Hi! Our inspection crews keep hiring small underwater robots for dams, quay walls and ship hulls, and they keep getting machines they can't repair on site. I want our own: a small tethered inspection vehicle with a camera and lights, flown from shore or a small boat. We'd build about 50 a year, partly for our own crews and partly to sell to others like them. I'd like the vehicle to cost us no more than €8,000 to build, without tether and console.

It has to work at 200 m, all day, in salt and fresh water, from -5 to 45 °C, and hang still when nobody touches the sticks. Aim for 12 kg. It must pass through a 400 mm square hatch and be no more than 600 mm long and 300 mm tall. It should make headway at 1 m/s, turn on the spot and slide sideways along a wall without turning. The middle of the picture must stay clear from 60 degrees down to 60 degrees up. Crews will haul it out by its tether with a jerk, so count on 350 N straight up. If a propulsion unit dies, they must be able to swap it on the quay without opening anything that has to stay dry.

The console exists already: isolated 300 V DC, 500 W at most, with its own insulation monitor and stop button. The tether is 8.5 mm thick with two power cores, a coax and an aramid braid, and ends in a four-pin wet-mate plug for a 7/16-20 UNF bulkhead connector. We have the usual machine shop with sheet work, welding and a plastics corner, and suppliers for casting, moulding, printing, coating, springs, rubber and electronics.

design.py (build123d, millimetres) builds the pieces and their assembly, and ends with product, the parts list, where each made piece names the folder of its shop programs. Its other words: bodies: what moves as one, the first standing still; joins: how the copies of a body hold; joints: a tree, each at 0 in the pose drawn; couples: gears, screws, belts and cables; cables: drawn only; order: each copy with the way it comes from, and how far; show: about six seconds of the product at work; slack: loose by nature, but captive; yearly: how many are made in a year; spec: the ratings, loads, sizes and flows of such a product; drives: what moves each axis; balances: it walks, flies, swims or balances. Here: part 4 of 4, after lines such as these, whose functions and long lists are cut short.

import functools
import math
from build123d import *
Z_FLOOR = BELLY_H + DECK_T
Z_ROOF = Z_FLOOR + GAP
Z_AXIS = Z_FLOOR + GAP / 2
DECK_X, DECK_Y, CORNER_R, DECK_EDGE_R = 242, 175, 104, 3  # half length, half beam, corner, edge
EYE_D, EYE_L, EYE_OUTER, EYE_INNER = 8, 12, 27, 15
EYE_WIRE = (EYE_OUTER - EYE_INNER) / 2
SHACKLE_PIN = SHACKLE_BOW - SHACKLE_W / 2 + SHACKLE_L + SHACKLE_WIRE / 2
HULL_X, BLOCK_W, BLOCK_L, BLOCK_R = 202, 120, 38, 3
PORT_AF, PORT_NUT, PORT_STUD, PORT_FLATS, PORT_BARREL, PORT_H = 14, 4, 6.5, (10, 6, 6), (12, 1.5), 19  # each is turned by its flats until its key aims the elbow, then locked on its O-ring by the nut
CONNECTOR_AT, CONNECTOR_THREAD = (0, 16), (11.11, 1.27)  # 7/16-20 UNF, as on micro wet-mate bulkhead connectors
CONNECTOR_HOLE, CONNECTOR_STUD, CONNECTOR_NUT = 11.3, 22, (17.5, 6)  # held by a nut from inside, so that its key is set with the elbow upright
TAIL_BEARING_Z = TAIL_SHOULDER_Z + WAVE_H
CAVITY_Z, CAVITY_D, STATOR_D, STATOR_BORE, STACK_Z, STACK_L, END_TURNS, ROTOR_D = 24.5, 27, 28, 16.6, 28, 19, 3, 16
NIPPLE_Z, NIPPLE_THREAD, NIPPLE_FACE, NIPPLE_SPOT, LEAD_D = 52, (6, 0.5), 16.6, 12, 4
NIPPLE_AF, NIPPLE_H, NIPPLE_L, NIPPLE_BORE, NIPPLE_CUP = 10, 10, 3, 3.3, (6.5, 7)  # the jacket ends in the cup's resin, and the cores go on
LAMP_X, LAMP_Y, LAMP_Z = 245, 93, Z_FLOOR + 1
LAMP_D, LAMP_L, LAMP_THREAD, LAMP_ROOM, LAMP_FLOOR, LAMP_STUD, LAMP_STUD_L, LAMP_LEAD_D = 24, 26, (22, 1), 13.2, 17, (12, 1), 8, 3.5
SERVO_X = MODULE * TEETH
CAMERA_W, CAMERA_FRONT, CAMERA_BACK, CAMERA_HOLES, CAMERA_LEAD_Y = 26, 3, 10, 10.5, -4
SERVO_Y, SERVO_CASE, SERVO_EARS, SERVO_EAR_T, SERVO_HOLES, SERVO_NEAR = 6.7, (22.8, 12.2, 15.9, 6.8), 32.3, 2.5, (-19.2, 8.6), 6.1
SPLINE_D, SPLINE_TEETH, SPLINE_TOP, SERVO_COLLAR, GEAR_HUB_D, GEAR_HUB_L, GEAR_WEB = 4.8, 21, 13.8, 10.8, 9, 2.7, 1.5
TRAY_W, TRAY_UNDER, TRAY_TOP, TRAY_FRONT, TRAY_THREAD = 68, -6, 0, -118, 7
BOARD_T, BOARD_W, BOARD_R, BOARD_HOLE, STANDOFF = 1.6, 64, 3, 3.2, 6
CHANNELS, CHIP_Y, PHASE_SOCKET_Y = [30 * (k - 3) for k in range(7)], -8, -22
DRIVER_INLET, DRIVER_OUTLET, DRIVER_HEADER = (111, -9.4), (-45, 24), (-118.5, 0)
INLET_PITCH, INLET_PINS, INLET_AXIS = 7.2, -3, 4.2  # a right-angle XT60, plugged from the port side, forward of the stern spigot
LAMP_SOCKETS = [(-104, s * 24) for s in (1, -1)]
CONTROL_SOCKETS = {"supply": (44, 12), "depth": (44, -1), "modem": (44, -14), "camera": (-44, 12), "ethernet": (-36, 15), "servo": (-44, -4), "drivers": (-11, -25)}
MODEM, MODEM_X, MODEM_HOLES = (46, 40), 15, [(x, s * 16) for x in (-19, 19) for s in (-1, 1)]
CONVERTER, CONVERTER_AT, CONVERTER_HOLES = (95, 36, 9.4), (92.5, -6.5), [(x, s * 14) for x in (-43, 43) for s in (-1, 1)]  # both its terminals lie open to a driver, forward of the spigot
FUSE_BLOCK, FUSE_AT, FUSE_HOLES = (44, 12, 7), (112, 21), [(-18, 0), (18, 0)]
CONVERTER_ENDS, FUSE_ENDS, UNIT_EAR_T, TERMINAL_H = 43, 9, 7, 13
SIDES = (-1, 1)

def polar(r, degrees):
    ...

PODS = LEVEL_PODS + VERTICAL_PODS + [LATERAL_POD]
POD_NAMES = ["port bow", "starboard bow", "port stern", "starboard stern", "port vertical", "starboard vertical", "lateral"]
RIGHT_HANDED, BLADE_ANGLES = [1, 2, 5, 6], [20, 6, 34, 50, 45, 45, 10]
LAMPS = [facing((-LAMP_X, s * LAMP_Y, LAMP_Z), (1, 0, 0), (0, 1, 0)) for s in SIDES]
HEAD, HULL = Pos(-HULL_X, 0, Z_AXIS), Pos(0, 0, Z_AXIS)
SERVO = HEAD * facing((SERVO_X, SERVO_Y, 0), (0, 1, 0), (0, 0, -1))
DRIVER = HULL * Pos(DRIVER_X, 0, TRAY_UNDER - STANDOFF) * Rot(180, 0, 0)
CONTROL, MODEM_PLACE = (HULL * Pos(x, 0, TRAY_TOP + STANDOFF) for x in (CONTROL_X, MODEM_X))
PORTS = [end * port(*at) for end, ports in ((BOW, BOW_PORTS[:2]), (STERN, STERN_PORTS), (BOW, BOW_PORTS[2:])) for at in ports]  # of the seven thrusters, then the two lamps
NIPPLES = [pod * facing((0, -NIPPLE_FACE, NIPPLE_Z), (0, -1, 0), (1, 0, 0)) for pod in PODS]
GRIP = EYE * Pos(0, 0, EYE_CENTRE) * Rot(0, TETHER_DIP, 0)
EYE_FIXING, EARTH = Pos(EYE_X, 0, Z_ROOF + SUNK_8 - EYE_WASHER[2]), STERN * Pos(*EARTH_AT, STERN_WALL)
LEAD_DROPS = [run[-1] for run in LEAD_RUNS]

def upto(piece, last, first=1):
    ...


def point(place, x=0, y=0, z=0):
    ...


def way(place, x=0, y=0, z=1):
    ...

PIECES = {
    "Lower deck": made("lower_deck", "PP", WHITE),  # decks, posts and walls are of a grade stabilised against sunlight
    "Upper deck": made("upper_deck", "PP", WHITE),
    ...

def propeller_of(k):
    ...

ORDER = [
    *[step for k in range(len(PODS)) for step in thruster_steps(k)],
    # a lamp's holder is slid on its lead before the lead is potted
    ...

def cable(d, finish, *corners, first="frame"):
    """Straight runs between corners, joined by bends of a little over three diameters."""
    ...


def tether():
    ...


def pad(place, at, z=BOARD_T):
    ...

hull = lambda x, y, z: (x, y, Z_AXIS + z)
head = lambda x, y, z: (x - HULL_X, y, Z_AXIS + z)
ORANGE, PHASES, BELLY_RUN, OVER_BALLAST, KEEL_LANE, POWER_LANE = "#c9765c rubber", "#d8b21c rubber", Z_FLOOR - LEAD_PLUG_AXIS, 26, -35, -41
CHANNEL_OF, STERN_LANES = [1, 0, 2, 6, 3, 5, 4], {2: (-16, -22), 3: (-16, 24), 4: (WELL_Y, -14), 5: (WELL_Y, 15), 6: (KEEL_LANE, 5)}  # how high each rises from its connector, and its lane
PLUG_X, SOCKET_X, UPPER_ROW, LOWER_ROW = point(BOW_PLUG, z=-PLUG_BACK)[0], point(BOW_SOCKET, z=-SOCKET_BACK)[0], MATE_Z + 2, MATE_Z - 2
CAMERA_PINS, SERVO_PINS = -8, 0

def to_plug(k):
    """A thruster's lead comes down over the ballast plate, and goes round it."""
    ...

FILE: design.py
def thruster_lead(k):
    x, y, z = point(NIPPLES[k], z=NIPPLE_H - NIPPLE_CUP[1])
    if k < 4:  # over the deck, through the side wall and down into the belly
        low = Z_FLOOR + LEAD_D / 2 + 0.6
        run = [(x, y, low), (*LEAD_DROPS[k], low)]
    elif k < 6:
        run = [(x + 27, y, z), (*LEAD_DROPS[k], 70)]
    else:
        run = [(x, y, Z_ROOF + 2), (0, -59, 154), (*LEAD_DROPS[k], 134)]
    return cable(LEAD_D, ORANGE, (x, y, z), *run, *to_plug(k))


def lamp_lead(n):
    start = point(LAMPS[n], z=LAMP_FLOOR)
    return cable(LAMP_LEAD_D, "black rubber", start, (*LEAD_DROPS[len(PODS) + n], LAMP_Z), *to_plug(len(PODS) + n))


def bow_wires(k, d, finish, rise, pins, row, end, lane):
    """From a connector of the bow block, over the corners (x, y, z) of rise, to the bow's plug, and from its socket to the driver board."""
    x, y, z = point(PORTS[k], z=-PORT_STUD)
    return [cable(d, finish, (x, y, z), hull(x, y, rise[0][2]), *[hull(*at) for at in rise], hull(PLUG_X, pins, row)),
            cable(d, finish, hull(SOCKET_X, pins, row), hull(SOCKET_X + 5, pins, row), hull(SOCKET_X + 15, pins, lane), hull(end.X, end.Y, lane), end)]


def phase_wires(k):
    x, y, z = point(PORTS[k], z=-PORT_STUD)
    end = pad(DRIVER, (CHANNELS[CHANNEL_OF[k]], PHASE_SOCKET_Y))
    if k not in STERN_LANES:
        pins = 10 * SIDES[k]
        return bow_wires(k, 2.8, PHASES, [(PLUG_X - 15, pins, LOWER_ROW)], pins, LOWER_ROW, end, KEEL_LANE)
    rise, lane = STERN_LANES[k]
    return [cable(2.8, PHASES, (x, y, z), hull(x, y, rise), *[hull(at, lane, KEEL_LANE) for at in (150, end.X + 22)], hull(end.X, end.Y, KEEL_LANE), end)]


def lamp_wires(n):
    """They keep to the bore's wall until they are past the gears."""
    pins = 16.5 * SIDES[n]
    return bow_wires(len(PODS) + n, 1.8, "red rubber", [(PLUG_X - 17, 29 * SIDES[n], -14), (PLUG_X - 8, pins, UPPER_ROW)], pins, UPPER_ROW, pad(DRIVER, LAMP_SOCKETS[n]), KEEL_LANE + 3)


def winding_ends(k):
    """The stator's three ends, joined to the lead's cores, which come in through the gland."""
    r, mouth = STATOR_BORE / 2 + 1, NIPPLE_FACE + NIPPLE_H
    return [cable(1.2, "red rubber", point(PODS[k], x, -r, STACK_Z + STACK_L), point(PODS[k], x, -r, NIPPLE_Z + z), point(PODS[k], x, -mouth, NIPPLE_Z + z))
            for x, z in (polar(0.8, angle) for angle in (90, 210, 330))]


def to_socket(name, z):
    end = pad(CONTROL, CONTROL_SOCKETS[name])
    return [(end.X, end.Y, Z_AXIS + z), end]


def round_the_tray(pins, side, name, z):
    """From the socket on the disc, past the tray's edge, to the control board."""
    x, y = SOCKET_X + 8, side * (TRAY_W / 2 + 5)
    return [hull(SOCKET_X, pins, UPPER_ROW), hull(x, pins, UPPER_ROW), hull(x, y, UPPER_ROW + 3), hull(x, y, z), *to_socket(name, z)]


def servo_wires(colour, dy):
    to_bow_plug = [point(SERVO, SERVO_NEAR, 0, -12), head(SERVO_X, -5.3, UPPER_ROW), head(46, SERVO_PINS, UPPER_ROW), hull(PLUG_X, SERVO_PINS, UPPER_ROW)]
    return [cable(1.1, colour, *[Vector(p) + (0, dy, 0) for p in run]) for run in (to_bow_plug, round_the_tray(SERVO_PINS, 1, "servo", 22))]


def terminal(unit, x, y, z):
    """Straight down from the height z into a terminal of the converter or the fuse block."""
    return [hull(unit[0] + x, unit[1] + y, height) for height in (z, TRAY_TOP + TERMINAL_H)]


def from_tether(y, z, length):
    return [hull(HULL_X - CONNECTOR_STUD - x, y, CONNECTOR_AT[1] + z) for x in (0, length)]


def power_wire(colour, s, z):
    """From the converter's output, round the tray's port edge aft of the wings, and through the XT60 to its pin."""
    x, y, low = pad(DRIVER, (DRIVER_INLET[0] + s * INLET_PITCH / 2, DRIVER_INLET[1] + INLET_PINS), BOARD_T + INLET_AXIS)
    return cable(3, colour, *terminal(CONVERTER_AT, CONVERTER_ENDS, 4.5 * s, z)[::-1], hull(x, POWER_LANE, z - 3), (x, POWER_LANE, low), (x, y, low))


MODEM_TOP = TRAY_TOP + STANDOFF + 9
DRIVER_PLUG, CONTROL_PLUG, OUTLET = pad(DRIVER, DRIVER_HEADER), pad(CONTROL, CONTROL_SOCKETS["drivers"]), pad(DRIVER, DRIVER_OUTLET)

# Supply rails and who takes them
#   300 V DC, 1.8 A: isolated console supply > tether > pins 1 and 2 of the bulkhead connector > sleeved wires > 3.15 A fuse > converter. The console's latching stop button opens this supply.
#   Earth: the screen of the tether's coax > pin 4 > stern block > bonding spring > tube > bonding spring > bow block. The console's insulation monitor watches the whole hull through it.
#   24 V, 25 A: converter > XT60 inlet of the driver board, where each branch has its own fuse.
#     Seven thrusters, 2.5 A each, 4.8 A in a sprint: 6.3 A fuse > MCF8316A (8 A peak, sensorless) > VH socket (10 A) > three 0.75 mm2 wires > lead connector > orange lead > stator.
#     Two lamps, 0.21 A each: 0.5 A fuse and MOSFET > XH socket > lead connector > black lead > LED module.
#     Control board, 0.6 A: 2 A fuse > XH socket > its inlet. No two sockets of that board take the same plug.
#     The wires of the bow's two thrusters, the lamps, the camera and the servo (21 in all) pass the blind-mate plug and socket.
#   12 V, 1 A, control board: camera (0.17 A), by the camera lead, which also has its serial line and Ethernet.
#   5 V, 1 A, control board: tilt servo (0.8 A stalled; its potentiometer closes the loop), by the servo lead.
#   3.3 V, 1 A, control board: modem (0.6 A), controller, compass, gyro, the humidity sensor that warns of a leak, and the depth sensor (I2C, by its lead).
#   Data: the tether's coax > pins 3 and 4 > modem > camera > controller > ribbon > drivers. The drivers are held off unless the controller, which times out after 1 s, lets them run.
#     Each driver has its own speed and direction line, and its own channel of an I2C switch, by which it is set up and tells its speed and faults.
CABLES = [
    *tether(),
    *[thruster_lead(k) for k in range(len(PODS))],
    *[wire for k in range(len(PODS)) for wire in winding_ends(k) + phase_wires(k)],
    *[wire for n in (0, 1) for wire in (lamp_lead(n), *lamp_wires(n))],
    cable(1.8, "red rubber", *from_tether(2.5, 0, 12), hull(146, 21, 26), *terminal(FUSE_AT, FUSE_ENDS, 0, 26)),  # 300 V to the fuse
    cable(1.8, "red rubber", *terminal(FUSE_AT, -FUSE_ENDS, 0, 27)[::-1], *terminal(CONVERTER_AT, -CONVERTER_ENDS, 5.5, 27)),  # fuse to the converter
    cable(1.8, "black rubber", *from_tether(0, 2.5, 12), hull(146, 7, 22), hull(110, 7, 22), *terminal(CONVERTER_AT, -CONVERTER_ENDS, -5.5, 22)),  # 300 V return
    cable(1.6, "green-yellow rubber", *from_tether(0, -2.5, 9), hull(171, -37, 7), hull(186, -37, 7), point(EARTH, 12, 0, 2)),  # the hull's bond to the console's earth
    cable(2, "#2a5db0 rubber", *from_tether(-2.5, 0, 8), hull(154, 0, 38), hull(MODEM_X + 18, 0, 38), hull(MODEM_X + 18, 0, MODEM_TOP)),  # coax
    power_wire("red rubber", 1, 30), power_wire("black rubber", -1, 26),  # 24 V to the drivers, 4 mm2
    cable(2, "red rubber", OUTLET, hull(OUTLET.X, OUTLET.Y, -30), hull(22, -39, -27), hull(22, -39, 25), *to_socket("supply", 28)),
    cable(1.6, "#e8e8e8 rubber", hull(190, 26, 20), hull(170, 26, 20), hull(150, 26, 34), hull(8, 20, 34), *to_socket("depth", 34)),
    cable(1.6, "red rubber", hull(MODEM_X - 18, -5, MODEM_TOP), hull(MODEM_X - 18, -5, 32), *to_socket("modem", 32)),
    cable(1, "#9a9da0 rubber", CONTROL_PLUG, (CONTROL_PLUG.X, CONTROL_PLUG.Y, Z_AXIS + 27), hull(CONTROL_PLUG.X, -38, 27), hull(-86, -38, -27), (DRIVER_PLUG.X, DRIVER_PLUG.Y, Z_AXIS - 29), DRIVER_PLUG),  # ribbon
    cable(2, "black rubber", head(CAMERA_BACK, -7, 0), head(19, -7, 0), head(23, -17, 19), head(43, -19, 19), head(43, -16, UPPER_ROW), head(53, CAMERA_PINS, UPPER_ROW), hull(PLUG_X, CAMERA_PINS, UPPER_ROW), first="camera"),
    cable(2, "black rubber", *round_the_tray(CAMERA_PINS, -1, "camera", 26)),
    cable(1.6, "#2a5db0 rubber", *to_socket("ethernet", 33)[::-1], hull(MODEM_X - 18, 5, 36), hull(MODEM_X - 18, 5, MODEM_TOP)),  # Ethernet
    *[wire for colour, dy in (("#5a3a22 rubber", -1.2), ("red rubber", 0), ("#d97a1c rubber", 1.2)) for wire in servo_wires(colour, dy)],
]

PROPELLERS = [f"{name} propeller" for name in POD_NAMES]
spin = lambda turns: {name: 360 * t * (1 if k in RIGHT_HANDED else -1) for k, (name, t) in enumerate(zip(PROPELLERS, turns))}

product = {
    "name": "Tethered underwater inspection ROV",
    "yearly": 50,
    "pieces": PIECES,
    "bodies": {
        "frame": ["Lower deck-1"],
        **{name: [f"Shaft-{k + 1}", f"Motor rotor-{k + 1}", f"Bearing inner ring-{k + 1}", f"Tail bearing inner ring-{k + 1}", f"Drive pin-{k + 1}", propeller_of(k), f"Propeller nut-{k + 1}"] for k, name in enumerate(PROPELLERS)},
        "camera": ["Camera cradle-1", "Camera-1", *upto("Small screw", 4), *upto("Pivot insert", 2), "Long pivot, thread lock-1", "Short pivot, thread lock-1", "Tilt gear-1", "Gear screw-1"],
        "servo gear": ["Servo output-1", "Servo gear-1", "Small screw-5"],
        "shackle": ["Tether shackle-1", "Shackle pin, thread lock-1"],
        "tether grip": ["Tether thimble-1", "Tether stop-1"],
    },
    "joins": [
        *[join for n in range(1, len(PODS) + 1) for join in (
            [f"Motor stator-{n}", f"Pod-{n}", "glue"], [f"Motor rotor-{n}", f"Shaft-{n}", "press"], [f"Seal circlip-{n}", f"Pod-{n}", "snap"],
            [f"Drive pin-{n}", f"Shaft-{n}", "press"],  # only an m6 pin in a reamed hole; the hub's slot keeps it in
            # the journals' k5 and the oversize of the seals' rubber are not in the sizes
            [f"Bearing inner ring-{n}", f"Shaft-{n}", "press"], [f"Tail bearing inner ring-{n}", f"Shaft-{n}", "press"], *[[f"{side} shaft seal-{n}", f"Pod-{n}", "press"] for side in ("Inner", "Outer")])],
        *[join for n in (1, 2) for join in (
            [f"Lamp LED-{n}", f"Lamp body-{n}", "glue"], [f"Lamp potting-{n}", f"Lamp body-{n}", "glue"], [f"Float core-{n}", f"Float skin-{n}", "glue"], [f"Pivot bush-{n}", "Camera bracket-1", "glue"],
            [f"Pivot insert-{n}", "Camera cradle-1", "press"])],  # melted in
        ["Servo gear-1", "Servo output-1", "press"], *[[name, "Tray-1", "glue"] for name in ["Thermal pad-1", *upto("Shoe pad", 4)]],
    ],
    "joints": [
        *[{"name": name, "type": "hinge", "on": "frame", "moves": name, "at": point(pod, z=TAIL_BEARING_Z), "axis": way(pod)} for name, pod in zip(PROPELLERS, PODS)],
        {"name": "camera tilt", "type": "hinge", "on": "frame", "moves": "camera", "at": point(HEAD), "axis": [0, 1, 0], "range": [-90, 90]},
        {"name": "servo gear", "type": "hinge", "on": "frame", "moves": "servo gear", "at": point(SERVO, z=SERVO_COLLAR), "axis": [0, 1, 0]},  # the servo's own stops lie just past the camera's range
        {"name": "tether shackle", "type": "ball", "on": "frame", "moves": "shackle", "at": point(GRIP, (EYE_OUTER - EYE_WIRE) / 2), "axis": way(GRIP, 1, 0, 0), "slack": True},
        {"name": "tether thimble", "type": "hinge", "on": "shackle", "moves": "tether grip", "at": point(GRIP, SHACKLE_PIN), "axis": way(GRIP, 0, 1, 0), "slack": True},
    ],
    "couples": [{"follows": "servo gear", "drive": "camera tilt", "ratio": -1, "between": ["Servo gear-1", "Tilt gear-1"]}],
    "drives": [
        # 0.11 N m turns the 65 mm propeller at 3,400 rpm for 14.7 N of bollard thrust (13 N at 200 m, where the seals drag).
        # The four level thrusters so make 1.2 m/s, and 1.4 m/s in a sprint at 4,500 rpm and 0.16 N m, which takes the whole supply.
        # They also do the swaying (29 N). The lateral one only helps, always mixed with the vertical pair, which takes up its roll; these three lose a tenth to their grilles, and the vertical pair some more to the lower deck's bars.
        *[{"joint": name, "by": [f"Motor stator-{k + 1}", f"Motor rotor-{k + 1}"], "rated": 0.11, "peak": 0.18, "speed": 4500 * 6, "brake": False} for k, name in enumerate(PROPELLERS)],
        {"joint": "camera tilt", "by": ["Servo case-1", "Servo output-1"], "rated": 0.06, "peak": 0.18, "speed": 60, "brake": False},
    ],
    "balances": True,  # it swims
    "cables": CABLES,
    "order": ORDER,
    "show": [
        {"light": True, "seconds": 0.4},
        {"move": spin([0, 0, 0, 0, 3, 3, 0]) | {"camera tilt": -80}, "seconds": 1.4},
        {"move": spin([-4, -4, 4, 4, 3, 3, 0]) | {"camera tilt": 0}, "seconds": 1.6},
        {"move": spin([-6, -2, 2, 6, 4.5, 1.5, -3]) | {"camera tilt": 80}, "seconds": 1.4},
        {"move": spin([-4, -4, 0, 8, 0, 0, -3]) | {"camera tilt": 0}, "seconds": 1.4},
    ],
    "spec": {"grams": 12000, "volts": 300, "watts": 500, "ip": 68, "depth_m": 200, "use": "outdoor, wet", "celsius": [-5, 45], "size": [None, 2 * DECK_Y, None],
             "loads": [{"on": "Eye bolt, thread lock-1", "newtons": 350, "way": [0, 0, 1]}]},  # lifted out of the water by its tether, with a jerk
}
